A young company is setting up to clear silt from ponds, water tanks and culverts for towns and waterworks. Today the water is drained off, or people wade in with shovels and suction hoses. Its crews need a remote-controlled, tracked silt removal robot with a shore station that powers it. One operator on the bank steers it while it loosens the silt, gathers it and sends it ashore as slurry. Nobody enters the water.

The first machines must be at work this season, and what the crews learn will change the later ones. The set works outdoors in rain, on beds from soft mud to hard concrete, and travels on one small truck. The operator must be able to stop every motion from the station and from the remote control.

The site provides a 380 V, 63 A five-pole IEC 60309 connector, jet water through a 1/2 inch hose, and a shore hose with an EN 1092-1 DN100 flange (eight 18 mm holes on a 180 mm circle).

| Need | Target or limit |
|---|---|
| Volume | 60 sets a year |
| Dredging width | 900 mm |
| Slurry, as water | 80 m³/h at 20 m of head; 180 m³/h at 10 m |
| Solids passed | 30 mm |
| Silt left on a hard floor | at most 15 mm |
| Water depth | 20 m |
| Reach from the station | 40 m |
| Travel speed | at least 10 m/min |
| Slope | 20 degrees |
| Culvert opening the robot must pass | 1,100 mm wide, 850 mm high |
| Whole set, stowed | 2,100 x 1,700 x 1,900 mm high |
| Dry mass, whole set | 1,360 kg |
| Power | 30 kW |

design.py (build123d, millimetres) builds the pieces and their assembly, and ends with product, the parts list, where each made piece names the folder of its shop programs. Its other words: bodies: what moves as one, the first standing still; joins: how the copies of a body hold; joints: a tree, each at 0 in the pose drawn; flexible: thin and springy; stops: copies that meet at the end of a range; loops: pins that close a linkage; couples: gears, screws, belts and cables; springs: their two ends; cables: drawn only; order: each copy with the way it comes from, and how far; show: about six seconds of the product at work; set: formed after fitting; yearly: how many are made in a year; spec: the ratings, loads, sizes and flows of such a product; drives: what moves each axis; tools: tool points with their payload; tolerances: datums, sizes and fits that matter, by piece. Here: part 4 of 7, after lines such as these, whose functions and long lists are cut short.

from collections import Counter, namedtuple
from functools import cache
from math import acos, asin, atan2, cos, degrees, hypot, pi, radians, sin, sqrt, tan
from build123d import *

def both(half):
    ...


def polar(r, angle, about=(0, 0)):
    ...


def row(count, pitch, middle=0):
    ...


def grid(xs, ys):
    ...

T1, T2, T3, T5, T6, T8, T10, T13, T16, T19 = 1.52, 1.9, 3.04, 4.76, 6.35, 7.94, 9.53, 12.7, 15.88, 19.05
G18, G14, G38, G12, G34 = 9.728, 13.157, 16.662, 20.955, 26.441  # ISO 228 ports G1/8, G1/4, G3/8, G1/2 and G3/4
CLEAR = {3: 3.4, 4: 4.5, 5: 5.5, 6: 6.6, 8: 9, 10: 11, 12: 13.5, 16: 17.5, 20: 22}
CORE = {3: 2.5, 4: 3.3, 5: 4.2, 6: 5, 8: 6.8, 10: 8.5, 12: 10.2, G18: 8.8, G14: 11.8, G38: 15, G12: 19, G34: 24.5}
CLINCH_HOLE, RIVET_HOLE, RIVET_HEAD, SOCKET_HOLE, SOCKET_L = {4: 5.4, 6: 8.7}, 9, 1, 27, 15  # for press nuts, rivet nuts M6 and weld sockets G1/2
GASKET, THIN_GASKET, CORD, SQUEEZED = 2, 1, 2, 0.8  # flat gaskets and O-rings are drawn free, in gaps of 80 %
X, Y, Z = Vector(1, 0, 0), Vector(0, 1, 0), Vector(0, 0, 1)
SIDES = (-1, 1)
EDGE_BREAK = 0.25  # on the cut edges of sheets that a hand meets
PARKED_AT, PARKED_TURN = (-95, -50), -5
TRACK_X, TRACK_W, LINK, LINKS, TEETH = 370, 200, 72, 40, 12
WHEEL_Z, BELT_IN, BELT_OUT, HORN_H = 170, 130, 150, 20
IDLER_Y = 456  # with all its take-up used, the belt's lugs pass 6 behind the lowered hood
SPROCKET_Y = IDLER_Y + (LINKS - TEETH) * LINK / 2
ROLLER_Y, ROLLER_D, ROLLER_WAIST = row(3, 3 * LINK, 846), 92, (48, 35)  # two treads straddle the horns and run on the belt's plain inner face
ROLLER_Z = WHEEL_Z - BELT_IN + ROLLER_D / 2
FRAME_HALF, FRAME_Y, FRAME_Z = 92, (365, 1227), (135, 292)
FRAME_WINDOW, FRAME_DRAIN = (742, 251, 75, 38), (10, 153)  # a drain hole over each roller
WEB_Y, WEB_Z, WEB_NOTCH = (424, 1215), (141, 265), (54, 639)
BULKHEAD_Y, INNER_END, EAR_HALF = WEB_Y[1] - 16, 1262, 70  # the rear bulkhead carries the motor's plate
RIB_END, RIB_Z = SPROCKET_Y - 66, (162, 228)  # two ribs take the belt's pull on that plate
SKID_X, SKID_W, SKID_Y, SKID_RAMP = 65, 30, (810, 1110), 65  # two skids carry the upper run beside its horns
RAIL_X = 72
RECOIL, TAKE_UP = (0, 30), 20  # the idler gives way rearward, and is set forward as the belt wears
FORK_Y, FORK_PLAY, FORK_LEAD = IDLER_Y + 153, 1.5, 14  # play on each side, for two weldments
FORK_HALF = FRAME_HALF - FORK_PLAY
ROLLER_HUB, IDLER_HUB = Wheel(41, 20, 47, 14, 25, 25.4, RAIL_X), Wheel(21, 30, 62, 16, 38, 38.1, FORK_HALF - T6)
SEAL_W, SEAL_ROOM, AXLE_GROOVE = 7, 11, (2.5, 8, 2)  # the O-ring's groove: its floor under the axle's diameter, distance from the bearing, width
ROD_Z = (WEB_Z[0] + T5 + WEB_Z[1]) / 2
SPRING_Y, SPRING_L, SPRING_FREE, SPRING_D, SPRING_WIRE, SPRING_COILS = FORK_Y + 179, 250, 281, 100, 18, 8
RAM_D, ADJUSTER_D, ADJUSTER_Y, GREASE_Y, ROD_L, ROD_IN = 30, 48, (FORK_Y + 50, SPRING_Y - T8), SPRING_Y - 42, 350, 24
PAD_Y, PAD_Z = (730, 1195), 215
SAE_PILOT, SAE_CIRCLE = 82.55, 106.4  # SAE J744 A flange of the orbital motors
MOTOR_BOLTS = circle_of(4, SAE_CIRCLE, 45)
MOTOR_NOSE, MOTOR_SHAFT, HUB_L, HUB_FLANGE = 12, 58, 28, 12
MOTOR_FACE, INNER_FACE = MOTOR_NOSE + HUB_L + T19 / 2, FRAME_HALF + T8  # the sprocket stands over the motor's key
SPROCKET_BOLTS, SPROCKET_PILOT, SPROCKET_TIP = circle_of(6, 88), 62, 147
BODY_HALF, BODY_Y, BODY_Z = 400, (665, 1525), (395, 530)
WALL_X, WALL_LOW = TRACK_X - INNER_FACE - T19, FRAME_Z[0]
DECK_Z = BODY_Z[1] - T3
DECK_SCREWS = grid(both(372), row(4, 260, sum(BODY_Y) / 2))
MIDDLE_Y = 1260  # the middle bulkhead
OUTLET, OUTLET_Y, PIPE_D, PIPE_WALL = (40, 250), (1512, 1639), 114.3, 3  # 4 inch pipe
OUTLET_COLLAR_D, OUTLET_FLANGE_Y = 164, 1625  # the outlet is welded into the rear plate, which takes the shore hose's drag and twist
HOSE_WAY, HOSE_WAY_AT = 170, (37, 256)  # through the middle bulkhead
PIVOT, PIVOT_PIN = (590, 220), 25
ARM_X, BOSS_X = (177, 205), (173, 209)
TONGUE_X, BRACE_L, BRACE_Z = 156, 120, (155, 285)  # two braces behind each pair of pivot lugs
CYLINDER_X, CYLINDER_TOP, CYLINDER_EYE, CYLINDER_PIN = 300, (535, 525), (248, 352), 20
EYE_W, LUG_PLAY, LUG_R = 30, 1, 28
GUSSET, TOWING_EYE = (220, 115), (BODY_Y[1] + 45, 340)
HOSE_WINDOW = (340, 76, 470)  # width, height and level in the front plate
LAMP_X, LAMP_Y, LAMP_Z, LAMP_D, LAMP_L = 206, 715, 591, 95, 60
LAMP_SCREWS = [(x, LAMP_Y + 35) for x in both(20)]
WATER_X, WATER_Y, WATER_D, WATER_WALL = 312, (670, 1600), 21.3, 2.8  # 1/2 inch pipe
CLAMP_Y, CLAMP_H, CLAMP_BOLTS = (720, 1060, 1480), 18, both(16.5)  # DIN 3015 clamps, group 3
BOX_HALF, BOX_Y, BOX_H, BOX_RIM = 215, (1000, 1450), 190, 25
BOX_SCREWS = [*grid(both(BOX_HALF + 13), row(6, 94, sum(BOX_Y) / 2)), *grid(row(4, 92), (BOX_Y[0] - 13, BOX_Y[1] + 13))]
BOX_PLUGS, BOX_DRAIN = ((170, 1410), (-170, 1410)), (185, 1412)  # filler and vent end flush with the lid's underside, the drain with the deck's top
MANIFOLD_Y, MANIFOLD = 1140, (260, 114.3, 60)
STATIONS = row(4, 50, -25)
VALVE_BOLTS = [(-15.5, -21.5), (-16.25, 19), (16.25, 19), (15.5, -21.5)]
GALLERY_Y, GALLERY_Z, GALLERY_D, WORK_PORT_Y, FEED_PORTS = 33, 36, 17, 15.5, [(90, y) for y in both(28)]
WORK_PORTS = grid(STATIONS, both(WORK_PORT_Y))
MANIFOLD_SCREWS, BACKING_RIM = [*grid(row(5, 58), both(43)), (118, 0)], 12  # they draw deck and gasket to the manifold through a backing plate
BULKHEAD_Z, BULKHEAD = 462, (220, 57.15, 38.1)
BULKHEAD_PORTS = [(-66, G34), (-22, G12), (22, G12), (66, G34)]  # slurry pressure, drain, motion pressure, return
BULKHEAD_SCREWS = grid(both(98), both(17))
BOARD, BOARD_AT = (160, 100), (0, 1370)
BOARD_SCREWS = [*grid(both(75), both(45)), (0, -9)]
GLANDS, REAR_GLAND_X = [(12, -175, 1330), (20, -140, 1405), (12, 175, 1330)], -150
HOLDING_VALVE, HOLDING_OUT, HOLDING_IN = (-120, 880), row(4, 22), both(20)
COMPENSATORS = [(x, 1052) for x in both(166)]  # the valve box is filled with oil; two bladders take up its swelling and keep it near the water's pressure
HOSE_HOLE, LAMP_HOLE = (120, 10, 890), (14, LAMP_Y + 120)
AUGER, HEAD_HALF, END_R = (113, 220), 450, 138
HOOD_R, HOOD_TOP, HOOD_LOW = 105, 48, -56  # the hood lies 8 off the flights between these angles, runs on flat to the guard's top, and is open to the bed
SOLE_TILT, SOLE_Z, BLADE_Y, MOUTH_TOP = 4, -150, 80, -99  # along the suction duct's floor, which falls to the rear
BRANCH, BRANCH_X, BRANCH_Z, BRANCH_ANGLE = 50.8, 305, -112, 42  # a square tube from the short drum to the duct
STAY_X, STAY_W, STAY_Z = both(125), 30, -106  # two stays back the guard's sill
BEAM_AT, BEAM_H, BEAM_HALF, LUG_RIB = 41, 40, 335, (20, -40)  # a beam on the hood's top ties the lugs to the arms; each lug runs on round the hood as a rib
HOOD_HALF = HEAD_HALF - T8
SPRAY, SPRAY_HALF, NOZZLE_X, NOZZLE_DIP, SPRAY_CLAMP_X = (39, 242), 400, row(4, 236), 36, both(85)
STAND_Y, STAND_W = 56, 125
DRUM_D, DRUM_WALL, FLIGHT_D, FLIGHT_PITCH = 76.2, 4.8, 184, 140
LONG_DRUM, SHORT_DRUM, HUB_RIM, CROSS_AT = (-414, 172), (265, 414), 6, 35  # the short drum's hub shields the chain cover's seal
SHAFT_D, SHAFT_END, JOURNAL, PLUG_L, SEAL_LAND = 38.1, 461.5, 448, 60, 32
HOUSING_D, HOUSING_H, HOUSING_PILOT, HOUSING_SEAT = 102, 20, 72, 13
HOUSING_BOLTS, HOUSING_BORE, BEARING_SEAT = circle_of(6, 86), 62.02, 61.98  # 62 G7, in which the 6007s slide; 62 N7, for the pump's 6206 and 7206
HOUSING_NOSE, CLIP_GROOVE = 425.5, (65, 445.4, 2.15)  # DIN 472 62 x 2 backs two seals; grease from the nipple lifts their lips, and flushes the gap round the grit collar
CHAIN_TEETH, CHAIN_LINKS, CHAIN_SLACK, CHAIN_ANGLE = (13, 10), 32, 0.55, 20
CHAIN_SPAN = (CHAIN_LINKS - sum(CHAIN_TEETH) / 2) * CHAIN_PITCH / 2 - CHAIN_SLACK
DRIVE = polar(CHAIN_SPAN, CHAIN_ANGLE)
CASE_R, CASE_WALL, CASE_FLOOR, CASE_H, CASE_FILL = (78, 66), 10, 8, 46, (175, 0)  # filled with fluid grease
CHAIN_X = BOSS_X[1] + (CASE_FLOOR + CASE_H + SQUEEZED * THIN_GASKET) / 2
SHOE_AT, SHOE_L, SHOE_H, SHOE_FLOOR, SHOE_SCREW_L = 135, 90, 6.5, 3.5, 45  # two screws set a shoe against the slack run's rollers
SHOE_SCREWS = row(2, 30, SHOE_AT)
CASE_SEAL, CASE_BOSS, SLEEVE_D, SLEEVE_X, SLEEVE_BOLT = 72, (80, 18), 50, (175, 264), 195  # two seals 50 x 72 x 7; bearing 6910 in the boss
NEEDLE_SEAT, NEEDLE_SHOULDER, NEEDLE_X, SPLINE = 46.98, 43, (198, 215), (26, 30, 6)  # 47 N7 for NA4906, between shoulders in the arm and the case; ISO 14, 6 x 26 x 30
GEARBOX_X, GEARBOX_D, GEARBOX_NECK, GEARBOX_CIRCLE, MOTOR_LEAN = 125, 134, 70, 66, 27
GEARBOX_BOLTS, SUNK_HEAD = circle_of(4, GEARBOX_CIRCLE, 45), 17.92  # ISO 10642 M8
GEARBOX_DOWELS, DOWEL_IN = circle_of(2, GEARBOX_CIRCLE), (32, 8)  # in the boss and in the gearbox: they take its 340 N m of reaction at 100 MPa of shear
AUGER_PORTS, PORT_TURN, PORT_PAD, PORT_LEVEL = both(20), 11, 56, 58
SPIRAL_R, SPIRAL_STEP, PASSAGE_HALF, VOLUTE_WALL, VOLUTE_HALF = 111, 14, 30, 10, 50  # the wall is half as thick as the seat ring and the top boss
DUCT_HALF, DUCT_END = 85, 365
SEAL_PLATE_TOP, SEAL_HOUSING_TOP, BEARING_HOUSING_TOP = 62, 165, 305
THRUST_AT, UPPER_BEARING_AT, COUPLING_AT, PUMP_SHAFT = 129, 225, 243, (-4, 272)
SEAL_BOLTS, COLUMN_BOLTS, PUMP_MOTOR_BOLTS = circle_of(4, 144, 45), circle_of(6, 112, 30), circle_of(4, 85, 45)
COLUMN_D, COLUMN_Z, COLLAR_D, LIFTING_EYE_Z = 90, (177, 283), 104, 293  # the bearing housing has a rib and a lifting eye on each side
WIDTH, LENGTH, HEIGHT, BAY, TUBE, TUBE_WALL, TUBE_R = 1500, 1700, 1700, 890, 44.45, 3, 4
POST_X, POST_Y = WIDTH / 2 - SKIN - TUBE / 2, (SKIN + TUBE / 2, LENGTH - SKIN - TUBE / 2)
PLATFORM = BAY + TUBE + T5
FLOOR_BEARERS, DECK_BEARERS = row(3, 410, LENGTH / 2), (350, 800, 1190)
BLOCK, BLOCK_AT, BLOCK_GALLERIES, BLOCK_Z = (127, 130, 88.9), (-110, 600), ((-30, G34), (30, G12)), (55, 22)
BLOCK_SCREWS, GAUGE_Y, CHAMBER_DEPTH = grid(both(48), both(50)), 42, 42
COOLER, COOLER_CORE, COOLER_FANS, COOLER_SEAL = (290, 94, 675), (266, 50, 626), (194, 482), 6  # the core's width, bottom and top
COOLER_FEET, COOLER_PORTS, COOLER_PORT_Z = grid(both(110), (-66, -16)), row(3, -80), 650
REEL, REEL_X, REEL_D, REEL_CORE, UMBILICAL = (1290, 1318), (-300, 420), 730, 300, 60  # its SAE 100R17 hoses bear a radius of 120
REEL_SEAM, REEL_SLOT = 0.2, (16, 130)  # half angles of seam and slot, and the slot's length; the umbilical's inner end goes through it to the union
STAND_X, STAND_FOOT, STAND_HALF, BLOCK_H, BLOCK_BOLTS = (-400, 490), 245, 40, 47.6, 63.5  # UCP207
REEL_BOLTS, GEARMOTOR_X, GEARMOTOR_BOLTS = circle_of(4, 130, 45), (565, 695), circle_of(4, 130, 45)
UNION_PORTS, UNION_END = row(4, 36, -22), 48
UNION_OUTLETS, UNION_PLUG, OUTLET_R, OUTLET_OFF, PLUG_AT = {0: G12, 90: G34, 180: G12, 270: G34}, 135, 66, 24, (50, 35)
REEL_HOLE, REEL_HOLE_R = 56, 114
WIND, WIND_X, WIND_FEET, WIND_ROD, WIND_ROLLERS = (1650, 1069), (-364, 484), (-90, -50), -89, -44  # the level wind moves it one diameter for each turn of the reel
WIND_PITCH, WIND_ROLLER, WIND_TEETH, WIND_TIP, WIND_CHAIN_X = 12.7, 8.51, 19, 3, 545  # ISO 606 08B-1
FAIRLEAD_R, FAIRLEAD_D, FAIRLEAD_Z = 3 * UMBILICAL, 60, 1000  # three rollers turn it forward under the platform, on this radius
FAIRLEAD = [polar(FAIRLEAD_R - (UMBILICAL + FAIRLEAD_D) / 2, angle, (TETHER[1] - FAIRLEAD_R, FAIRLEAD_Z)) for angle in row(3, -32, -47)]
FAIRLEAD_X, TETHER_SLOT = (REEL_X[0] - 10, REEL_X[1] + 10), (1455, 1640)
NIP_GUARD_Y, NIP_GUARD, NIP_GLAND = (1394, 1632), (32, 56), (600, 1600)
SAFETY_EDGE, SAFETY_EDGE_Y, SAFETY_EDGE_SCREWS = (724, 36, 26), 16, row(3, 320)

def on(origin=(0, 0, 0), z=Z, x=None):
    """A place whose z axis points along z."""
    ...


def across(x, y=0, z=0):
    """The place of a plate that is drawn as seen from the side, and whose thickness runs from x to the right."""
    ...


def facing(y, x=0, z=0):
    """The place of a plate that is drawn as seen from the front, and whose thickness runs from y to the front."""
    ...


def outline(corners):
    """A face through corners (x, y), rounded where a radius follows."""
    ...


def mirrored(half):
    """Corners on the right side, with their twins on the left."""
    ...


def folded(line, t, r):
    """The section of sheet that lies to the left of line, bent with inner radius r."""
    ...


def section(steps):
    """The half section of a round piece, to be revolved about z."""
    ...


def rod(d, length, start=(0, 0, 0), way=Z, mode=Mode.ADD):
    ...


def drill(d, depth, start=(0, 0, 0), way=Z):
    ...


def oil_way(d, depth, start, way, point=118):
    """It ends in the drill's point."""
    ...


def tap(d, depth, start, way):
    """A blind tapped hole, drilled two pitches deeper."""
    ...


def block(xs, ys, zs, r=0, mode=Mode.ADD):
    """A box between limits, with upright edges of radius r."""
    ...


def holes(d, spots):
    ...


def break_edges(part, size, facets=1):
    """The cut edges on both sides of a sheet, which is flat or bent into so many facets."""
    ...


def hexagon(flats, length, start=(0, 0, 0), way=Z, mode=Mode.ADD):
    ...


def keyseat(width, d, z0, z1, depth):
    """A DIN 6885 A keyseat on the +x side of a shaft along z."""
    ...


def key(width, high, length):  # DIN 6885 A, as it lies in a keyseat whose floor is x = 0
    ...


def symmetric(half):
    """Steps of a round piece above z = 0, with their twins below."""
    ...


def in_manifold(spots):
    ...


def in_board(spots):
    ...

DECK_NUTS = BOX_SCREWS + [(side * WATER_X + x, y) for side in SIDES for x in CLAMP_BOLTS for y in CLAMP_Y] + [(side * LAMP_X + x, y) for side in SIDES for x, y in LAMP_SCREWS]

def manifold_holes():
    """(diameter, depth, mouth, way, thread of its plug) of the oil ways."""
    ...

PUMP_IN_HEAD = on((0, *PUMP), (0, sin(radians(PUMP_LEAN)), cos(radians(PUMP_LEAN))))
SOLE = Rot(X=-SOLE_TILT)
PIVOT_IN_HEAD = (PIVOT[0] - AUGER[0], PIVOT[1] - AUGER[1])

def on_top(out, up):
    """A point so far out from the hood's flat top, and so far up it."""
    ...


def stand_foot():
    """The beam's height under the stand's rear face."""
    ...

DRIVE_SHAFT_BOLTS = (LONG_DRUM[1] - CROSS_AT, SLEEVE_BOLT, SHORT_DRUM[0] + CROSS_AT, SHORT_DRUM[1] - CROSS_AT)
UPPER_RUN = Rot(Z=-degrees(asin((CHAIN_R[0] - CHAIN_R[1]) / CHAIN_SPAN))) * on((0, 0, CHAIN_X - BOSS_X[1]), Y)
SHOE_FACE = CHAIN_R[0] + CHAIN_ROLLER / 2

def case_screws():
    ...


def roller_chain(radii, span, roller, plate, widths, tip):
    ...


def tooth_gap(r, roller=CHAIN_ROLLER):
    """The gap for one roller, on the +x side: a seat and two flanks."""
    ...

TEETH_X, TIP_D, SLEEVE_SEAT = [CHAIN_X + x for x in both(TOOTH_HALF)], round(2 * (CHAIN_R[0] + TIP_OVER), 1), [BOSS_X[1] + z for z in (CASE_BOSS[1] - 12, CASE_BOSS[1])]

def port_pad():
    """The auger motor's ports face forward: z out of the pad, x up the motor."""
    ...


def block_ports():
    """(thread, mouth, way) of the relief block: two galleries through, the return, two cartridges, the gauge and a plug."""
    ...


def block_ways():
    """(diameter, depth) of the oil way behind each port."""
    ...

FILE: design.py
@cache
def make_relief_block():
    with BuildPart() as part:
        block(both(BLOCK[0] / 2), both(BLOCK[1] / 2), (0, BLOCK[2]))
        for (thread, mouth, way), (d, depth) in zip(block_ports(), block_ways()):
            tap(thread, 14, mouth, way)
            oil_way(d, depth, mouth, way)
        for x, _ in BLOCK_GALLERIES:
            oil_way(CORE[G34], CHAMBER_DEPTH, (x, 0, BLOCK[2]), -Z)  # the oil passes round the cartridge
        for x, y in BLOCK_SCREWS:
            tap(8, 15, (x, y, 0), Z)
    return part.part


@cache
def make_relief_cartridge():
    with BuildPart() as part:
        rod(G34, 12, way=-Z)
        rod(11.9, 56, way=-Z)
        hexagon(32, 12)
        rod(40, 48, (0, 0, 14))
        rod(18, 80)
    return part.part


@cache
def make_pressure_gauge():
    """For a panel, with its hose at the back."""
    with BuildPart() as part:
        revolve(section([(0, -20), (12, -20), (12, 0), (68, 0), (68, 28, 2), (60, 28), (60, 26), (0, 26)]), Axis.Z)
    return part.part


@cache
def make_oil_cooler():
    """The core faces +y; two fans blow through it."""
    (wide, deep, high), (core, low, top) = COOLER, COOLER_CORE
    with BuildPart() as part:
        block(both(wide / 2), (-80, deep / 2), (0, 15))
        block(both(wide / 2), both(deep / 2), (0, high))
        for z in row(22, 26, (low + top) / 2):
            block(both(core / 2), (deep / 2 - 6, deep / 2), (z - 8, z + 8), mode=Mode.SUBTRACT)
        for z in COOLER_FANS:
            fan = facing(-deep / 2, 0, z)
            add(fan * Solid.revolve(section([(0, 0), (280, 0), (280, 60), (270, 60), (270, 10), (110, 10), (110, 80), (0, 80)]), 360, Axis.Z))
            add([fan * Pos(0, 0, 33) * Rot(Z=angle) * Rot(X=35) * Solid.make_box(85, 50, 2, Plane((45, -25, -1))) for angle in range(0, 360, 60)])
        for x in COOLER_PORTS:
            rod(31, 40, (x, -deep / 2, COOLER_PORT_Z), -Y)
        for x, y in COOLER_FEET:
            drill(8, 14, (x, y, 0))
    return part.part


@cache
def make_cooler_seal():
    core, low, top = COOLER_CORE
    with BuildPart() as part:
        with BuildSketch():
            with Locations((0, (low + top) / 2)):
                RectangleRounded(COOLER[0], top - low + COOLER[0] - core, 6)
                Rectangle(core, top - low, mode=Mode.SUBTRACT)
        extrude(amount=COOLER_SEAL)
    return part.part


@cache
def make_oil_thermostat():
    with BuildPart() as part:
        revolve(section([(0, -50), (12, -50, 2), (12, -12), (G12, -12), (G12, 8), (24, 8), (24, 32, 2), (0, 32)]), Axis.Z)
        hexagon(27, 8)
    return part.part


# ======== Hose reel; z runs along its axis

REEL_W = REEL_X[1] - REEL_X[0]
REEL_HOLES = [polar(REEL_HOLE_R, angle) for angle in (*UNION_OUTLETS, UNION_PLUG)]


@cache
def make_reel_drum():
    with BuildPart() as part:
        with BuildSketch():
            Circle(REEL_CORE / 2)
            holes(REEL_CORE - 2 * T3, [(0, 0)])
            add(outline([(0, 0), polar(200, -REEL_SEAM), polar(200, REEL_SEAM)]), mode=Mode.SUBTRACT)
        extrude(amount=REEL_W)
        extrude(Pos(0, 0, REEL_W / 2) * outline([(0, 0), *[polar(200, 180 + turn) for turn in both(REEL_SLOT[0])]]), amount=REEL_SLOT[1] / 2, both=True, mode=Mode.SUBTRACT)
    return part.part


@cache
def make_reel_flange():
    """Closed outside the drum, so that no finger can be caught in it."""
    with BuildPart() as part:
        with BuildSketch():
            Circle(REEL_D / 2)
            holes(60.4, [(0, 0)])
            holes(CLEAR[10], REEL_BOLTS)
            holes(REEL_HOLE, REEL_HOLES)
        extrude(amount=T5)
    return part.part


STUB_END = GEARMOTOR_X[1] - REEL_X[1] - T5
STUB_SHOULDER = STAND_X[1] - 21 - REEL_X[1] - T5
REEL_SHAFT = [(0, -4), (40, -4, 1), (40, 12.7), (44, 12.7, 0.5), (44, STUB_SHOULDER, 0.5), (34.98, STUB_SHOULDER), (34.98, STUB_END, 1), (0, STUB_END)]
REEL_KEY = (STUB_END - 154, 140)


@cache
def make_reel_shaft():
    """The shank; its flange is welded on."""
    with BuildPart() as part:
        revolve(section(REEL_SHAFT), Axis.Z)
        add(keyseat(10, 35, REEL_KEY[0], sum(REEL_KEY), 5), mode=Mode.SUBTRACT)
    return part.part


@cache
def make_reel_hub():
    with BuildPart() as part:
        with BuildSketch():
            Circle(78)
            holes(40.3, [(0, 0)])
            holes(CLEAR[10], REEL_BOLTS)
        extrude(amount=12.7)
    return part.part

@cache
def make_umbilical_coil():
    turns, r = int(REEL_W // UMBILICAL), REEL_CORE / 2 + 3 * UMBILICAL
    bumps = [c for k in range(turns) for c in ((r - 22, k * UMBILICAL), (r, k * UMBILICAL + 8, 20), (r, (k + 1) * UMBILICAL - 8, 20))]
    with BuildPart() as part:
        revolve(Plane.XZ * outline([(REEL_CORE / 2, REEL_W), (REEL_CORE / 2, 0), *bumps, (r - 22, REEL_W)]), Axis.Z)
    return part.part


STAND_H = REEL[1] - BLOCK_H - PLATFORM


@cache
def make_reel_stand():
    line = [(-STAND_FOOT, 0), (50 - STAND_FOOT, 0), (-105, STAND_H - T5), (105, STAND_H - T5), (STAND_FOOT - 50, 0), (STAND_FOOT, 0)]
    with BuildPart() as part:
        extrude(across(0) * folded(line, T5, 6), amount=STAND_HALF, both=True)
        for y in both(BLOCK_BOLTS):
            drill(CLEAR[12], T5, (0, y, STAND_H), -Z)
        for y in both(STAND_FOOT - 22):
            drill(CLEAR[12], T5, (0, y, 0))
    return part.part


def bearing_foot(half):
    """A foot below the axis, which runs along z; y is up."""
    block(both(83), (-BLOCK_H, 18 - BLOCK_H), both(half))
    for x in both(BLOCK_BOLTS):
        drill(CLEAR[12], 18, (x, -BLOCK_H, 0), Y)


@cache
def make_pillow_block():
    with BuildPart() as part:
        bearing_foot(24)
        rod(93, 32, (0, 0, -16))
        drill(47.6, 48, (0, 0, -24))
        drill(60.1, 12.1, (0, 0, -6.05))
    return part.part


@cache
def make_pillow_block_insert():
    with BuildPart() as part:
        revolve(section([(35, -21), (47.5, -21), (47.5, -6), (60, -6), (60, 6), (47.5, 6), (47.5, 25.4), (35, 25.4)]), Axis.Z)
        drill(6, 30, (0, 0, 20.5), Y)
    return part.part


@cache
def make_rotary_union():
    with BuildPart() as part:
        bearing_foot(35)
        rod(94, UNION_END + 90, (0, 0, -90))
        for z, d in zip(UNION_PORTS, (23, 31, 31, 23)):
            rod(d, 80, (0, 0, z), Y)
        drill(60.06, UNION_END + 80, (0, 0, UNION_END), -Z)
    return part.part


UNION_REACH = REEL_X[0] - T5 - STAND_X[0]


def union_outlets():
    """(thread, mouth): z out of the rotor, x toward the reel."""
    return [(size, Rot(Z=angle) * on((OUTLET_R, 0, UNION_REACH - OUTLET_OFF), X, Z)) for angle, size in UNION_OUTLETS.items()]


def union_plug():
    return Rot(Z=UNION_PLUG) * on((PLUG_AT[0], 0, UNION_REACH - PLUG_AT[1]), X)


@cache
def make_union_rotor():
    with BuildPart() as part:
        rod(60, UNION_REACH + 79.9 + 4, (0, 0, -79.9))
        rod(80, UNION_REACH - UNION_END - 2, (0, 0, UNION_REACH), -Z)
        block(both(62), both(62), (UNION_REACH - T13, UNION_REACH), 14)
        for size, place in union_outlets():
            rod(40, OUTLET_R - 25, place.position, -Plane(place).z_dir)
            drill(size, 14, place.position, -Plane(place).z_dir)
        rod(18, 15, union_plug().position, -Plane(union_plug()).z_dir)
        for x, y in REEL_BOLTS:
            drill(CLEAR[10], T13, (x, y, UNION_REACH), -Z)
    return part.part


GEARMOTOR_L = GEARMOTOR_X[1] - GEARMOTOR_X[0]


@cache
def make_gearmotor():
    with BuildPart() as part:
        block(both(103), (-103, 135), (0, GEARMOTOR_L), 30)
        rod(158, 250, (-103, 90, GEARMOTOR_L / 2), -X)
        block((-240, -150), (160, 215), (25, GEARMOTOR_L - 25), 6)
        drill(50.06, GEARMOTOR_L)
        drill(140.1, 30.1, (0, 0, GEARMOTOR_L / 2 - 15.05))
        for x, y in GEARMOTOR_BOLTS:
            drill(10, 20, (x, y, GEARMOTOR_L), -Z)
    return part.part


@cache
def make_gearmotor_sleeve():
    with BuildPart() as part:
        rod(50, GEARMOTOR_L)
        rod(140, 30, (0, 0, GEARMOTOR_L / 2 - 15))
        drill(35, GEARMOTOR_L)
        block((0, 20.8), both(5), (0, GEARMOTOR_L), mode=Mode.SUBTRACT)
    return part.part


@cache
def make_gearmotor_bracket():
    high = REEL[1] - PLATFORM
    with BuildPart() as part:
        extrude(facing(80) * folded([(-65, 0), (T6, 0), (T6, high + 80)], T6, 8), amount=160)
        drill(56, T6, (0, 0, high), X)
        for y, z in GEARMOTOR_BOLTS:
            drill(CLEAR[10], T6, (0, y, high + z), X)
        for y in both(55):
            drill(CLEAR[12], T6, (-40, y, 0))
    return part.part


@cache
def make_wind_frame():
    """Two bearing stands and the guide rod, about the screw's axis."""
    foot = PLATFORM - WIND[1]
    with BuildPart() as part:
        for z in WIND_X:
            block(both(30), (foot, 30), (z - 8, z + 8))
            block((-106, 30), (foot, foot + T8), (z - 18, z + 18))
            drill(35.06, 16, (0, 0, z - 8))
            for x in WIND_FEET:
                drill(CLEAR[12], T8, (x, foot, z), Y)
        rod(20, WIND_X[1] - WIND_X[0], (0, WIND_ROD, WIND_X[0]))
    return part.part


@cache
def make_wind_screw():
    left, right, end = WIND_X[0] + 8.1, WIND_X[1] - 8.1, WIND_CHAIN_X + 22
    with BuildPart() as part:
        revolve(section([(0, left - 18), (35, left - 18), (35, left), (40, left), (40, right), (34.98, right), (34.98, end, 1), (0, end)]), Axis.Z)
        add(Pos(12.5, 0, WIND_CHAIN_X - 4) * key(9.96, 8, 22))
    return part.part


@cache
def make_wind_carriage():
    """The umbilical runs between its two rollers, which are drawn in one with it."""
    with BuildPart() as part:
        block(both(26), (WIND_ROD - 18, 28), both(35), 8)
        block((-26, -10), (WIND_ROLLERS - 20, WIND_ROLLERS + 20), both(72))
        for z in both(UMBILICAL / 2 + 20):
            rod(36, 80, (-26, WIND_ROLLERS, z), -X)
        drill(40.1, 70, (0, 0, -35))
        drill(20.1, 70, (0, WIND_ROD, -35))
    return part.part


WIND_R, WIND_SPAN = WIND_PITCH / 2 / sin(pi / WIND_TEETH), hypot(WIND[0] - REEL[0], WIND[1] - REEL[1])


@cache
def make_wind_sprocket():
    with BuildPart() as part:
        with BuildSketch():
            Circle(WIND_R + WIND_TIP)
            with PolarLocations(0, WIND_TEETH):
                add(tooth_gap(WIND_R, WIND_ROLLER), mode=Mode.SUBTRACT)
        extrude(amount=3.6, both=True)
        rod(52, 19)
        drill(35, 30, (0, 0, -5))
        block((0, 20.8), both(5), (-5, 25), mode=Mode.SUBTRACT)  # DIN 6885 keyway 10
        drill(6, 30, (0, 0, 13), Y)
    return part.part


@cache
def make_wind_chain():
    return roller_chain((WIND_R, WIND_R), WIND_SPAN, WIND_ROLLER, 11.8, (7.75, 17), WIND_TIP)


@cache
def make_fairlead_cheek(edge=EDGE_BREAK):
    """A beam from the last bearer to the rear rail, with a lobe through the platform."""
    front, rear, under = DECK_BEARERS[-1] + TUBE / 2, POST_Y[1] - TUBE / 2, PLATFORM - T5
    (y0, z0), _, (y2, z2) = FAIRLEAD
    with BuildPart() as part:
        with BuildSketch():
            add(outline([(front, under), (front, BAY + 5), (y2 - 20, z2 - 36, 30), (y0, z2 - 36, 30), (rear, BAY + 5), (rear, under), (y0 + 60, under), (y0 + 25, z0 + 25, 20), (y0 - 25, z0 + 25, 20), (y0 - 60, under)]))
            holes(CLEAR[12], FAIRLEAD)
        extrude(amount=T6)
        break_edges(part, edge)
    return part.part


FAIRLEAD_HALF = (FAIRLEAD_X[1] - FAIRLEAD_X[0]) / 2


@cache
def make_fairlead_axle():
    with BuildPart() as part:
        revolve(section(symmetric([(20, FAIRLEAD_HALF - 3.9), (26, FAIRLEAD_HALF - 3.9), (26, FAIRLEAD_HALF), (12, FAIRLEAD_HALF), (12, FAIRLEAD_HALF - 20), (0, FAIRLEAD_HALF - 20)])), Axis.Z)
    return part.part


@cache
def make_fairlead_roller():
    end = FAIRLEAD_HALF - 4
    with BuildPart() as part:
        revolve(section(symmetric([(FAIRLEAD_D, end, 2), (20.1, end), (20.1, end - 16), (FAIRLEAD_D - 6, end - 16)])), Axis.Z)
    return part.part


@cache
def make_slot_guard():
    """A rubber channel on the slot's rear edge."""
    with BuildPart() as part:
        extrude(across(0) * outline([(-3, -2, 2), (10, -2), (10, 0), (0, 0), (0, T5), (10, T5), (10, T5 + 2), (-3, T5 + 2, 2)]), amount=FAIRLEAD_HALF - 8, both=True)
    return part.part


@cache
def make_nip_guard():
    """It hangs from the platform between the cheeks; its flange points away from the rollers."""
    wide, high = NIP_GUARD
    with BuildPart() as part:
        extrude(across(0) * folded([(0, 0), (0, -high), (wide, -high)], T3, 3), amount=FAIRLEAD_HALF, both=True)
        for x in SAFETY_EDGE_SCREWS:
            drill(CLINCH_HOLE[6], T3, (x, SAFETY_EDGE_Y, -high))
    return part.part


@cache
def make_safety_edge():
    """A hollow profile with its contact chain, on a rail that is 3 thick."""
    length, wide, high = SAFETY_EDGE
    with BuildPart() as part:
        extrude(across(0) * outline(mirrored([(wide / 2, -high, 14), (wide / 2, 0)])), amount=length / 2, both=True)
        for x in SAFETY_EDGE_SCREWS:
            drill(CLEAR[6], high, (x, 0, 0), -Z)
            drill(12, high, (x, 0, -3), -Z)
    return part.part


# ======== Where each copy stands, what it moves with, what holds it, and when it goes in

# Screws without a lock nut go in with medium thread lock, plugs with thread sealant.
PLACES, BODIES, JOINS, STOPS = {}, {"station": []}, [], []


class Group:
    """What is built aside as one. Places and ways are given in the frame base."""

    def __init__(self, name, base, body):
        self.name, self.base, self.body, self.steps = name, base, body, []

    def point(self, p):
        return [round(v, 3) for v in (self.base * Pos(p)).position]

    def way(self, v):
        return [round(c, 6) for c in (self.base * Pos(v)).position - self.base.position]

    def copy(self, piece, place, body=None):
        PLACES.setdefault(piece, []).append(self.base * place)
        name = f"{piece}-{len(PLACES[piece])}"
        BODIES.setdefault(body or self.body, []).append(name)
        return name

    def step(self, names, *moves, **words):
        """moves: from its place outward."""
        if len(moves) == 1:
            words |= {"from": self.way(Vector(moves[0]).normalized()), "travel": round(Vector(moves[0]).length, 1)}
        elif moves:
            words["path"] = [self.way(move) for move in moves]
        self.steps.append({"put": names, **words})

    def put(self, piece, place, *moves, body=None, in_place=None, **joins):
        name = self.copy(piece, place, body)
        self.step([name], *moves, **({"in_place": in_place} if in_place else {}))
        for kind, others in joins.items():
            JOINS.extend([name, other, kind] for other in ([others] if isinstance(others, str) else others))
        return name

    def unit(self, parts, *moves):
        """The parts (piece, place, body) of a bought unit, in one step."""
        names = [self.copy(*part) for part in parts]
        self.step(names, *moves)
        return names

    def screw(self, piece, places, travel=40, body=None, then=()):
        """Screws, nuts and studs, each along its own axis; then: the rest of their way."""
        ways = {}
        for place in places:
            ways.setdefault(tuple(round(v, 6) for v in Plane(place).z_dir), []).append(self.copy(piece, place, body))
        for way, names in ways.items():
            self.step(names, Vector(way) * travel, *then)
        return [name for names in ways.values() for name in names]

    def screw_round(self, piece, places, travel):
        """Fasteners round a body that overhangs them: each comes in from its own side."""
        middle = sum((place.position for place in places), Vector()) / len(places)
        for place in places:
            self.screw(piece, [place], travel, then=[(place.position - middle).normalized() * 90])

    def press_nuts(self, d, places, sheet):
        """Pressed into the sheet's far side."""
        JOINS.extend([name, sheet, "press"] for name in self.screw(f"Press nut M{d}", places, 8))

    def gland(self, size, place, wall, then=()):
        self.screw(f"Gland M{size}", [place], 20)
        self.screw(f"Gland nut M{size}", [place * on((0, 0, -wall), -Z)], 20, then=then)

    def take(self, other, *moves):
        self.steps.append({"group": other.name, "steps": other.steps})
        self.step(["@" + other.name], *moves)


def over(place, spots, z=0, way=Z):
    """Places at spots of a plate that stands at place."""
    return [place * on((*spot, z), way) for spot in spots]


ROBOT = Pos(*PARKED_AT, TUBE + T3) * Rot(Z=PARKED_TURN)
robot = Group("robot", ROBOT, "chassis")


def wheel(name, base, piece, sizes, fixed):
    """A roller or idler on its axle, packed full of grease. Each seal opens toward the water and backs on its bearing's outer ring."""
    group, kind, face = Group(name, base, fixed), "Idler" if sizes is IDLER_HUB else "Wheel", sizes.seat + sizes.width
    hub = group.put(piece, on(), body=name)
    group.put(f"{piece} axle", on(), Z * 170)
    for side in SIDES:
        out = Z * side
        _, outer = group.unit([(f"{kind} bearing inner ring", on(out * sizes.seat, out)), (f"{kind} bearing outer ring", on(out * sizes.seat, out), name)], out * 70)
        JOINS.append([outer, hub, "press"])
        group.put(f"{kind} seal", on(out * face, out), out * 60, body=name, press=hub)
        group.put("Idler O-ring" if sizes is IDLER_HUB else "Axle O-ring", on(out * (face + AXLE_GROOVE[1])), in_place="opened")  # stretched over the axle's end
        group.put(f"{piece} sleeve", on(out * face, out), out * 60)
    return group


def track_unit(hand, side):
    unit = Group(f"{hand} track unit", ROBOT * Pos(side * TRACK_X, 0, 0), "chassis")
    out, fork_body, driven = X * side, f"{hand} idler fork", f"{hand} sprocket"
    plate = lambda x, t: across(min(side * x, side * (x + t)))

    # The frame, MAG welded
    floor = unit.put("Frame web", Pos(0, 0, WEB_Z[0]))
    walls = [unit.put("Frame bulkhead", facing(y + T8), Z * 150, weld=floor) for y in (SPRING_Y + SPRING_L, BULKHEAD_Y)]
    unit.put("Spring spigot", on((0, SPRING_Y + SPRING_L, ROD_Z), -Y), Z * 150, weld=walls[0])
    roof = unit.put("Frame web", Pos(0, 0, WEB_Z[1]), Z * 30, weld=walls)
    for x in (RAIL_X, -RAIL_X - T6):
        unit.put("Roller rail", across(x), -Z * 30, weld=floor)
    inner = unit.put("Frame inner plate", plate(-INNER_FACE, T8), -out * 30, weld=[floor, roof, *walls])
    unit.put("Frame outer plate", plate(FRAME_HALF, T3), out * 30, weld=[floor, roof])
    ear = unit.put("Motor plate", plate(-MOTOR_FACE, T13), Y * 80, weld=walls[1])
    for z in RIB_Z:
        unit.put("Motor rib", on((-side * MOTOR_FACE, 0, z), -Z * side, -out), Y * 360, weld=[ear, inner, walls[1]])
    for x in both(SKID_X):
        unit.put("Track skid", Pos(x, 0), Z * 40, weld=roof)
    for y in PAD_Y:
        unit.put("Frame pad", on((-side * INNER_FACE, y, PAD_Z), -out, Y), -out * 30, weld=inner)

    # Tensioner and idler
    fork = Group(fork_body, unit.base, fork_body)
    back = fork.put("Fork back", facing(FORK_Y + T10, 0, ROD_Z))
    for x in (-FORK_HALF, FORK_HALF - T6):
        fork.put("Fork cheek", across(x, IDLER_Y, ROD_Z), X * x, weld=back)
    adjuster = on((0, FORK_Y + T10, ROD_Z), Y, (side * FRAME_HALF, 0, FRAME_WINDOW[1] - ROD_Z))
    fork.unit([("Adjuster ram", adjuster), ("Adjuster barrel", adjuster)], Y * 60)
    fork.screw("Nut M20", [on((0, FORK_Y, ROD_Z), -Y)])
    fork.put("Tension rod", on((0, ADJUSTER_Y[1] - ROD_IN, ROD_Z), -Y), Y * 60)
    seat = Group(f"{hand} spring seat", unit.base * on((0, SPRING_Y, ROD_Z), Y), fork_body)
    seat.put("Spring spigot", on(), Z * 20, weld=seat.put("Spring seat", Pos(0, 0, -T8)))
    fork.take(seat, Y * ROD_L)
    fork.put("Recoil spring", on((0, SPRING_Y, ROD_Z), Y), Y * ROD_L, body="chassis")
    unit.take(fork, -Y * 760)
    cage = [unit.screw("Nut M20", [on((0, SPRING_Y + SPRING_L + T8 + y, ROD_Z), Y)], 70, fork_body, [Z * 150])[0] for y in (0, 18)]  # they draw the spring to its length
    unit.take(wheel(f"{hand} idler", unit.base * on((0, IDLER_Y, WHEEL_Z), X), "Idler", IDLER_HUB, fork_body), -Y * 260)
    sliders = unit.screw("Shoulder screw, thread lock", [on((s * FORK_HALF, IDLER_Y, WHEEL_Z), X * s) for s in SIDES], 50, fork_body)

    for k, y in enumerate(ROLLER_Y, 1):
        unit.take(wheel(f"{hand} roller {k}", unit.base * on((0, y, ROLLER_Z), X), "Roller", ROLLER_HUB, "chassis"), -Z * 80)
    unit.screw("Axle screw, thread lock", [on((s * (RAIL_X + T6), y, ROLLER_Z), X * s) for s in SIDES for y in ROLLER_Y])

    # Motor and sprocket; a tooth stands in each window of the belt
    motor = on((-side * MOTOR_FACE, SPROCKET_Y, WHEEL_Z), out, Y)
    tooth = -90 + (ROLLER_Y[0] + LINK / 2 - SPROCKET_Y) % LINK * 360 / (TEETH * LINK)
    turned = on((-side * MOTOR_FACE, SPROCKET_Y, WHEEL_Z), out, (0, *polar(1, tooth)))
    unit.unit([("Track motor", motor), ("Track motor shaft", turned, driven)], -out * 100)
    unit.screw("Cap screw M12x50", over(motor, MOTOR_BOLTS, T13), 55)
    unit.screw_round("Lock nut M12", over(motor, MOTOR_BOLTS, -20, -Z), 19)
    hub = turned * Pos(0, 0, MOTOR_NOSE)
    unit.put("Sprocket hub", hub, out * 120, body=driven)
    unit.put("Keeper", hub * Pos(0, 0, MOTOR_SHAFT + 1), out * 60, body=driven)
    unit.screw("Hub screw, thread lock", [hub * Pos(0, 0, MOTOR_SHAFT + 1 + T5)], 60, driven)
    unit.put("Sprocket", hub * Pos(0, 0, HUB_L), out * 120, body=driven)
    unit.screw("Sprocket bolt, thread lock", over(hub, SPROCKET_BOLTS, HUB_L + T19), 50, driven)
    unit.put("Track", on(), in_place="wound")  # endless: it is levered over the wheels while the grease is let out of the adjuster
    STOPS.extend({"joint": f"{hand} recoil", "at": end, "between": pair} for end, pair in zip(RECOIL, ([cage[0], walls[0]], [sliders[side < 0], inner])))
    return unit


TRACK_UNITS = {side: track_unit(hand, side) for hand, side in (("left", -1), ("right", 1))}

# The chassis, MAG welded; the lugs' holes are reamed in line afterwards
chassis = Group("chassis", ROBOT, "chassis")
middle = chassis.put("Chassis bulkhead", facing(MIDDLE_Y))
flanks = []
for hand, side in (("Left", -1), ("Right", 1)):
    flank = Group(f"{hand} side with its nuts", ROBOT, "chassis")
    flanks.append(flank.put(f"{hand} chassis side", on()))
    flank.press_nuts(6, over(on(), [(x, y) for x, y in DECK_SCREWS if side * x > 0], DECK_Z - T5, -Z), flanks[-1])
    chassis.take(flank, X * side * 60)
    JOINS.append([flanks[-1], middle, "weld"])
front = chassis.put("Chassis front", facing(BODY_Y[0] + T8), -Y * 40, weld=flanks)
on_outlet = lambda y, way=Y: on((OUTLET[0], y, OUTLET[1]), way, Z)
stern = Group("rear plate with the outlet", ROBOT, "chassis")
rear = stern.put("Chassis rear", facing(BODY_Y[1]))
outlet = stern.put("Outlet pipe", on_outlet(OUTLET_Y[0]), Y * 40, weld=rear)
outlet_tail = stern.put("Hose tail", on_outlet(OUTLET_Y[0], -Y), -Y * 30, weld=outlet)
stern.put("Outlet collar", on_outlet(BODY_Y[1]), Y * 130, weld=[outlet, rear])
stern.put("Outlet flange", on_outlet(OUTLET_FLANGE_Y), Y * 40, weld=outlet)
chassis.take(stern, Y * 200)
JOINS += [[rear, flank, "weld"] for flank in flanks]
for side, flank in zip(SIDES, flanks):
    for x in (BOSS_X[0] - LUG_PLAY - T10, BOSS_X[1] + LUG_PLAY):
        chassis.put("Pivot lug", across(min(side * x, side * (x + T10)), *PIVOT), -Y * 40, weld=front)
    for z in BRACE_Z:
        chassis.put("Pivot brace", on((side * (WALL_X - T5), BODY_Y[0] + T8, z), -Z * side, -X * side), Y * 20 - X * side * 110, -Z * 200, weld=[front, flank])
    for x in (-EYE_W / 2 - LUG_PLAY - T10, EYE_W / 2 + LUG_PLAY):
        chassis.put("Cylinder lug", across(side * CYLINDER_X + x, *CYLINDER_TOP), -Y * 40, weld=front)
        chassis.put("Gusset", across(side * CYLINDER_X + x + (T10 - T5) / 2, BODY_Y[0] + T8, BODY_Z[0] + T5), Z * 150, weld=[front, flank])
    chassis.put("Towing eye", across(side * (WALL_X - T10 / 2) - T10 / 2, *TOWING_EYE), Y * 40, weld=rear)
robot.take(chassis)

robot.put("Window guard", facing(BODY_Y[0] + T8, 0, HOSE_WINDOW[2]), in_place="opened")
robot.put("Slurry grommet", facing(MIDDLE_Y, *HOSE_WAY_AT), -Y * 20)
bulkhead = on((0, BODY_Y[1], BULKHEAD_Z), Y)
robot.put("Hose bulkhead", bulkhead, Y * 100)
robot.screw("Cap screw M8x16", over(bulkhead, BULKHEAD_SCREWS, -T5, -Z))
for (x, thread), inner in zip(BULKHEAD_PORTS, ("Large hose end", "Hose end", "Hose end", "Tee hose end")):
    robot.screw("Large hose end" if thread == G34 else "Hose end", [bulkhead * on((x, 0, BULKHEAD[2]))])
    robot.screw(inner, [bulkhead * on((x, 0, 0), -Z)])
robot.gland(20, on((REAR_GLAND_X, BODY_Y[1], BULKHEAD_Z), Y), T5)

# The deck carries valves, board, lamps and the water pipe
deck = Group("deck", ROBOT, "chassis")
deck_plate = deck.put("Deck", Pos(0, 0, DECK_Z))
top = Pos(0, 0, BODY_Z[1])
box_drain = top * on((*BOX_DRAIN, -SOCKET_L), -Z)
deck.put("Weld socket", box_drain, -Z * 20, weld=deck_plate)
deck.screw("Large plug", [box_drain], 20)
for place in over(top, in_board(BOARD_SCREWS), -T3):
    deck.put("Stand-off", place, -Z * 20, press=deck_plate)
deck.press_nuts(6, over(top, DECK_NUTS, -T3, -Z), deck_plate)
deck.put("Manifold gasket", top * Pos(0, MANIFOLD_Y), Z * 20)
bank = top * Pos(0, MANIFOLD_Y, SQUEEZED * THIN_GASKET)
valves = Group("valve bank", ROBOT * bank, "chassis")
valves.put("Valve manifold", on())
for piece, size in (("Large plug", G12), ("Small plug", G18)):
    valves.screw(piece, [on(mouth, -way) for _, _, mouth, way, plug in manifold_holes() if plug == size], 20)
for x in STATIONS:
    valves.put("Solenoid valve", Pos(x, 0, MANIFOLD[2]), Z * 40)
    valves.screw("Cap screw M5x50", over(Pos(x, 0, MANIFOLD[2]), VALVE_BOLTS, 43), 60)
valves.screw("Small hose end", over(on(), WORK_PORTS, 0, -Z))
valves.screw("Hose end", over(on(), FEED_PORTS, 0, -Z))
deck.take(valves, Z * 60)
deck.put("Manifold backing", Pos(0, MANIFOLD_Y, DECK_Z - T8), -Z * 60)
deck.screw("Cap screw M8x25", over(top, in_manifold(MANIFOLD_SCREWS), -T3 - T8, -Z))
deck.put("Holding valve", Pos(*HOLDING_VALVE, DECK_Z), -Z * 40)
deck.screw("Button screw M6x12", over(top * Pos(*HOLDING_VALVE), [(x, 0) for x in both(30)]))
for size, x, y in GLANDS:
    deck.gland(size, on((x, y, DECK_Z), -Z), T3)
deck.screw("Pressure compensator", over(top, COMPENSATORS), 20)
deck.screw("Gland nut M20", over(top, COMPENSATORS, -T3, -Z), 20)
for x in both(LAMP_X):
    deck.put("Lamp grommet", Pos(x, LAMP_HOLE[1], DECK_Z), Z * 20)
deck.put("Hose grommet", Pos(*HOSE_HOLE[1:], DECK_Z), Z * 20)
deck.put("Driver board", Pos(*BOARD_AT, DECK_Z + 10), Z * 100)
deck.screw("Button screw M3x6", over(top, in_board(BOARD_SCREWS), 11.6 - T3))
deck.put("Box gasket", top, Z * 200)
box = Group("valve box", ROBOT * top * Pos(0, 0, SQUEEZED * GASKET), "chassis")
box_flange = box.put("Box flange", on())  # clamped flat while the walls are welded to it all round, then leak tested
box_shell = box.put("Box shell", on(), Z * 30, weld=box_flange)
for y, way in ((BOX_Y[0] + 4 + T3, -Y), (BOX_Y[1] - 4, Y)):
    box.put("Box end", facing(y), way * 40, weld=[box_shell, box_flange])
box_plugs = over(on(), BOX_PLUGS, BOX_H - T3 + SOCKET_L)  # it is filled, with its rear a little high, until oil stands in the vent
for place in box_plugs:
    box.put("Weld socket", place, Z * 20, weld=box_shell)
box.screw("Large plug", box_plugs, 20)
deck.take(box, Z * 200)
deck.screw("Button screw M6x16", over(top, BOX_SCREWS, SQUEEZED * GASKET + T5))
robot.take(deck, Z * 150)
robot.screw("Button screw M6x16", over(top, DECK_SCREWS))

for side in SIDES:
    robot.put("Lamp bracket", top * Pos(side * LAMP_X, LAMP_Y + 35), Z * 40)
    robot.screw("Button screw M6x12", over(top * Pos(side * LAMP_X, 0), LAMP_SCREWS, T3))
    lamp = facing(LAMP_Y, side * LAMP_X, LAMP_Z)
    robot.unit([(piece, lamp) for piece in ("Lamp housing", "Lamp face", "Lamp lenses")], Z * 100)
    robot.screw("Button screw M6x12", [lamp * on((s * (LAMP_D / 2 + 1 + T3), 0, -35), X * s) for s in SIDES], 20)

water = Group("water pipe", ROBOT * top * Pos(0, 0, CLAMP_H), "chassis")
water_pipe = water.put("Water pipe", on())
water.put("Water tail", on((0, WATER_Y[1] + WATER_D / 2, 0), Y), Y * 20, weld=water_pipe)  # for the site's jet water
for x in both(WATER_X):
    water.put("Water tail", on((x, WATER_Y[0], 0), -Y), -Y * 20, weld=water_pipe)
clamps = [top * Pos(x, y, CLAMP_H) for x, y in grid(both(WATER_X), CLAMP_Y)]
for place in clamps:
    robot.put("Clamp half", place * Rot(Y=180), Z * 40)
robot.take(water, Z * 60)
for place in clamps:
    robot.put("Clamp half", place, Z * 40, clamp=water_pipe)
    robot.put("Clamp plate", place * Pos(0, 0, CLAMP_H), Z * 40)
robot.screw("Hex bolt M6x50", [place * Pos(x, 0, CLAMP_H + T3) for place in clamps for x in CLAMP_BOLTS], 60)

HEAD = ROBOT * Pos(0, *AUGER)

# The hood with arms and pump seat, MAG welded; afterwards the pivot bosses and the end plates are bored in line, and the drive boss is faced, bored and reamed for its dowels from its outer side, at its distance from the auger's axis
head = Group("head", HEAD, "head")
shell = head.put("Hood shell", on())
beam = head.put("Hood beam", on((0, *on_top(0, BEAM_AT)), (0, *polar(1, HOOD_TOP + 90))), (Y + Z) * 30, weld=shell)
seat_place = PUMP_IN_HEAD * Pos(0, 0, -VOLUTE_HALF - T8)
pump_up, pump_back = Plane(PUMP_IN_HEAD).z_dir, Plane(PUMP_IN_HEAD).y_dir
blade = head.put("Scraper blade", SOLE * facing(BLADE_Y), -Z * 30, weld=shell)
seat = Group("pump seat", HEAD, "head")
seat_plate = seat.put("Pump seat", seat_place)
duct = seat.put("Suction duct", SOLE, -Z * 30, weld=seat_plate)
seat.put("Duct end", SOLE * facing(DUCT_END + T5), -Z * 120, weld=[duct, seat_plate])
head.take(seat, pump_back * 80)
JOINS += [[seat_plate, shell, "weld"], [duct, shell, "weld"], [duct, blade, "weld"]]
head.put("Branch duct", SOLE * Pos(BRANCH_X, BLADE_Y, BRANCH_Z) * Rot(Z=180 - BRANCH_ANGLE), (X + Y) * 30, weld=[blade, duct])
bushes = []
for hand, side in (("Left", -1), ("Right", 1)):
    arm = Group(f"{hand} arm", HEAD, "head")
    low = min(side * x for x in ARM_X)
    rim = arm.put("Arm rim", across(low + T3))
    plates = [arm.put(f"{hand} arm plate", across(x), way * 20, weld=rim) for x, way in ((low, -X), (low + ARM_X[1] - ARM_X[0] - T3, X))]
    boss = arm.put("Pivot boss", across(min(side * x for x in BOSS_X), *PIVOT_IN_HEAD), X * 60, weld=plates)
    if side > 0:
        arm.put("Drive boss", across(BOSS_X[0], *DRIVE) * Rot(Z=CHAIN_ANGLE), X * 60, weld=plates)
    head.take(arm, (pump_up + pump_back) * 80)
    JOINS += [[plate, other, "weld"] for plate in plates for other in (shell, beam, seat_plate)]
    bushes.append((across(min(side * x for x in BOSS_X), *PIVOT_IN_HEAD), boss))
    for x in (-EYE_W / 2 - LUG_PLAY - T10, EYE_W / 2 + LUG_PLAY):
        head.put("Hood lug", across(side * CYLINDER_X + x), Y * 40, weld=[shell, beam])
stand = head.put("Spray stand", facing(STAND_Y, 0, stand_foot()), Z * 30, weld=beam)
head.put("Spray shelf", Pos(0, SPRAY[0], SPRAY[1] - CLAMP_H - T6), Z * 30, weld=stand)
end_plates = [head.put("Hood end plate", across(x), way * 30, weld=shell) for x, way in ((-HEAD_HALF, -X), (HOOD_HALF, X))]
stays = [head.put("Sill stay", Pos(x, 0, STAY_Z), -Y * 250, weld=blade) for x in STAY_X]
head.put("Guard frame", on(), -Y * 200, weld=[shell, *end_plates, *stays])
JOINS += [[blade, plate, "weld"] for plate in end_plates]
for place, boss in bushes:
    head.put("Pivot bush", place, X * 60, press=boss)

# Auger drive: motor, bevel gearbox, chain. A bearing at each end of the case takes the chain's pull
motor_way = Vector(0, sin(radians(MOTOR_LEAN)), cos(radians(MOTOR_LEAN)))
gearbox = on((GEARBOX_X, *DRIVE), motor_way, X.cross(motor_way))
case = across(BOSS_X[1]) * Rot(Z=CHAIN_ANGLE)
case_way, at_drive = Plane(case).x_dir, Pos(CHAIN_SPAN, 0)
chain_case = Group("chain case", HEAD * case, "head")
tray = chain_case.put("Chain case", on())
chain_case.put("Chain seal", on((0, 0, SLEEVE_SEAT[0] - BOSS_X[1]), -Z), -Z * 20, press=tray)
for x, way in zip(BOSS_X, (-X, X)):
    head.put("O-ring 82", on((x - way.X * SQUEEZED * CORD / 2, *DRIVE), X), way * 20)
for place in over(across(BOSS_X[0], *DRIVE) * Rot(Z=CHAIN_ANGLE), GEARBOX_DOWELS, -DOWEL_IN[1]):
    head.put("Gearbox dowel", place, -X * 50, press="Drive boss-1")
needle = across(NEEDLE_X[0], *DRIVE)
inner, outer = head.unit([("Needle bearing inner ring", needle, "jack shaft"), ("Needle bearing outer ring", needle)], X * 60)
head.take(chain_case, X * 7, case_way * 420)
head.unit([("Gearbox", gearbox), ("Gearbox input", gearbox, "auger motor shaft"), ("Gearbox output", across(GEARBOX_X, *DRIVE), "jack shaft")], -X * 130, pump_up * 300)
JOINS += [[inner, "Gearbox output-1", "press"], [outer, tray, "press"], [outer, "Drive boss-1", "press"]]
head.screw("Gearbox screw, thread lock", over(case * at_drive, GEARBOX_BOLTS, CASE_FLOOR), 70)
head.put("Drive sprocket", across(CHAIN_X, *DRIVE), X * 40, body="jack shaft")
head.put("Circlip", across(TEETH_X[1] + 0.05, *DRIVE), X * 20, body="jack shaft", snap="Gearbox output-1")
sprocket = Group("auger sprocket", HEAD * across(0), "auger")
sleeve_copy = sprocket.put("Auger sprocket", on())
inner, _ = sprocket.unit([("Case bearing inner ring", Pos(0, 0, SLEEVE_SEAT[0])), ("Case bearing outer ring", Pos(0, 0, SLEEVE_SEAT[0]), "head")], -Z * 70)
JOINS.append([inner, sleeve_copy, "press"])
head.take(sprocket, X * 100)
head.put("Chain", across(CHAIN_X) * Rot(Z=CHAIN_ANGLE), in_place="opened")

head.put("Chain shoe", case * UPPER_RUN * Pos(SHOE_AT, 0, SHOE_FACE) * Rot(X=90), in_place="threaded")  # laid between the plates as the chain goes in
head.screw("Shoe screw", over(case * UPPER_RUN, [(x, 0) for x in SHOE_SCREWS], SHOE_FACE + SHOE_FLOOR + SHOE_SCREW_L), 20)
head.screw("Sealing nut M8", over(case * UPPER_RUN, [(x, 0) for x in SHOE_SCREWS], CASE_R[0]))
cover = Group("chain cover", HEAD * case * Pos(0, 0, CASE_H), "head")
lid_top = SQUEEZED * THIN_GASKET + T8
lid = cover.put("Chain cover", Pos(0, 0, lid_top - T8))
cover.put("Chain seal", Pos(0, 0, lid_top - SEAL_W), Z * 20, press=lid)
cover.screw("Fill plug", [Pos(*CASE_FILL, lid_top)], 20)
cover.put("Chain gasket", on(), -Z * 20)
head.take(cover, X * 9.3, case_way * 420)
head.put("Hood filler", across(BOSS_X[1] + CASE_H + lid_top), case_way * 420, glue=lid)
for under_hood, travel, way in ((True, 20, -Y), (False, 90, case_way)):
    head.screw("Button screw M5x16", over(case, [spot for spot in case_screws() if (hypot(*spot) < HOOD_R) == under_hood], CASE_H + lid_top), travel, then=[way * 400])
auger_motor = gearbox * Pos(0, 0, GEARBOX_NECK)
motor_studs = [(x, 0) for x in both(SAE_CIRCLE / 2)]
head.screw("Motor stud", over(auger_motor, motor_studs, 26), 50)
head.unit([("Auger motor", auger_motor), ("Auger motor shaft", auger_motor, "auger motor shaft")], motor_way * 200)
for place in over(auger_motor, motor_studs, 14):
    head.screw("Lock nut M10", [place], 13, then=[(place.position - (auger_motor * Pos(0, 0, 14)).position) * 0.8, motor_way * 200])
auger_elbows = over(auger_motor * port_pad(), [(0, y) for y in AUGER_PORTS])
head.screw("Port adapter", auger_elbows, 20)
head.screw("Oil elbow", auger_elbows, 20)

# Two drums, with flights of opposite hands that feed the middle
for name, ends, runs in (("Long drum", LONG_DRUM, (("Left", LONG_DRUM[0] + 3, 5), ("Right", LONG_DRUM[1] - 3 - FLIGHT_PITCH, 2))), ("Short drum", SHORT_DRUM, (("Right", SHORT_DRUM[1] - 3 - FLIGHT_PITCH, 2),))):
    drum = Group(name, HEAD * across(0), "auger")
    tube = drum.put(name, Pos(0, 0, ends[0] + HUB_RIM))
    for z, way in zip(ends, (Z, -Z)):
        drum.put("Drum hub", on((0, 0, z), way), -way * 80, weld=tube)
    for hand, start, count in runs:
        for k in range(count):
            out = Y * (-1) ** (k + (hand == "Left"))
            drum.put(f"{hand} hand flight", Pos(0, 0, start + k * FLIGHT_PITCH / 2) * Rot(Z=180 * k), out * 100, weld=tube)
    head.take(drum, X * (3 if ends is SHORT_DRUM else -3), Vector(0, -1, 0.25) * 300)
for side, shaft_name in zip(SIDES, ("Auger stub", "Auger drive shaft")):
    out = X * side
    end = Group(f"{shaft_name} with its bearing", HEAD * on(z=out, x=Y), "auger")
    shaft = end.put(shaft_name, Pos(0, 0, SHAFT_END))
    inner, _ = end.unit([("Auger bearing inner ring", Pos(0, 0, JOURNAL)), ("Auger bearing outer ring", Pos(0, 0, JOURNAL), "head")], Z * 40)
    JOINS.append([inner, shaft, "press"])
    housing = end.put("Auger bearing housing", on((0, 0, HEAD_HALF)), Z * 50, body="head")
    end.put("Housing circlip", Pos(0, 0, sum(CLIP_GROOVE[1:]) - 2), -Z * 360, body="head", snap=housing)
    for k in range(2):
        end.put("Auger seal", on((0, 0, CLIP_GROOVE[1] - k * SEAL_W), -Z), -Z * 360, body="head", press=housing)
    end.put("Grit collar", Pos(0, 0, SHORT_DRUM[1] + 1), -Z * 360, press=shaft)
    end.put("Housing shim", Pos(0, 0, HEAD_HALF), -Z * 360, body="head")
    end.screw("Grease nipple", [Pos(0, 0, HEAD_HALF + HOUSING_H)], 20, "head")
    head.take(end, out * 400)
    head.screw("Housing bolt", [on((side * (HEAD_HALF + HOUSING_SEAT), *spot), out) for spot in HOUSING_BOLTS], 50)
for x in (LONG_DRUM[0] + CROSS_AT, *DRIVE_SHAFT_BOLTS):
    head.screw("Shear bolt, thread lock", [on((x, -(SLEEVE_D - 0.1 if x == SLEEVE_BOLT else DRUM_D) / 2, 0), -Y)], 120, "auger")
head.screw("Lock nut M12", [on((SLEEVE_BOLT, (SLEEVE_D - 0.1) / 2, 0), Y)], 22, "auger", then=[-Z * 50, -Y * 300])

# The slurry pump
pump = Group("slurry pump", HEAD * PUMP_IN_HEAD, "head")
seal_housing = pump.put("Seal housing", on())
rotor = Group("pump shaft", pump.base, "impeller")
pump_shaft = rotor.put("Pump shaft", on())
for kind, z, way in (("Thrust", THRUST_AT + 16, -Z), ("Thrust", THRUST_AT, -Z), ("Upper", UPPER_BEARING_AT, Z)):
    inner, outer = rotor.unit([(f"{kind} bearing inner ring", Pos(0, 0, z)), (f"{kind} bearing outer ring", Pos(0, 0, z), "head")], way * 180)
    JOINS += [[inner, pump_shaft, "press"], [outer, "Seal housing-1" if kind == "Thrust" else "Bearing housing-1", "press"]]
pump.take(rotor, Z * 200)
pump.put("O-ring 72", Pos(0, 0, SEAL_HOUSING_TOP - SQUEEZED * CORD / 2), Z * 150)
column = Group("bearing housing with its ribs", pump.base, "head")
bearing_housing = column.put("Bearing housing", on())
for side in SIDES:
    column.put("Housing rib", on(z=-Y * side, x=X * side), X * side * 30, weld=bearing_housing)  # short stitches, away from the bearing's seat
pump.take(column, Z * 150)
pump.screw_round("Cap screw M6x25", over(on(), COLUMN_BOLTS, COLUMN_Z[0]), 30)
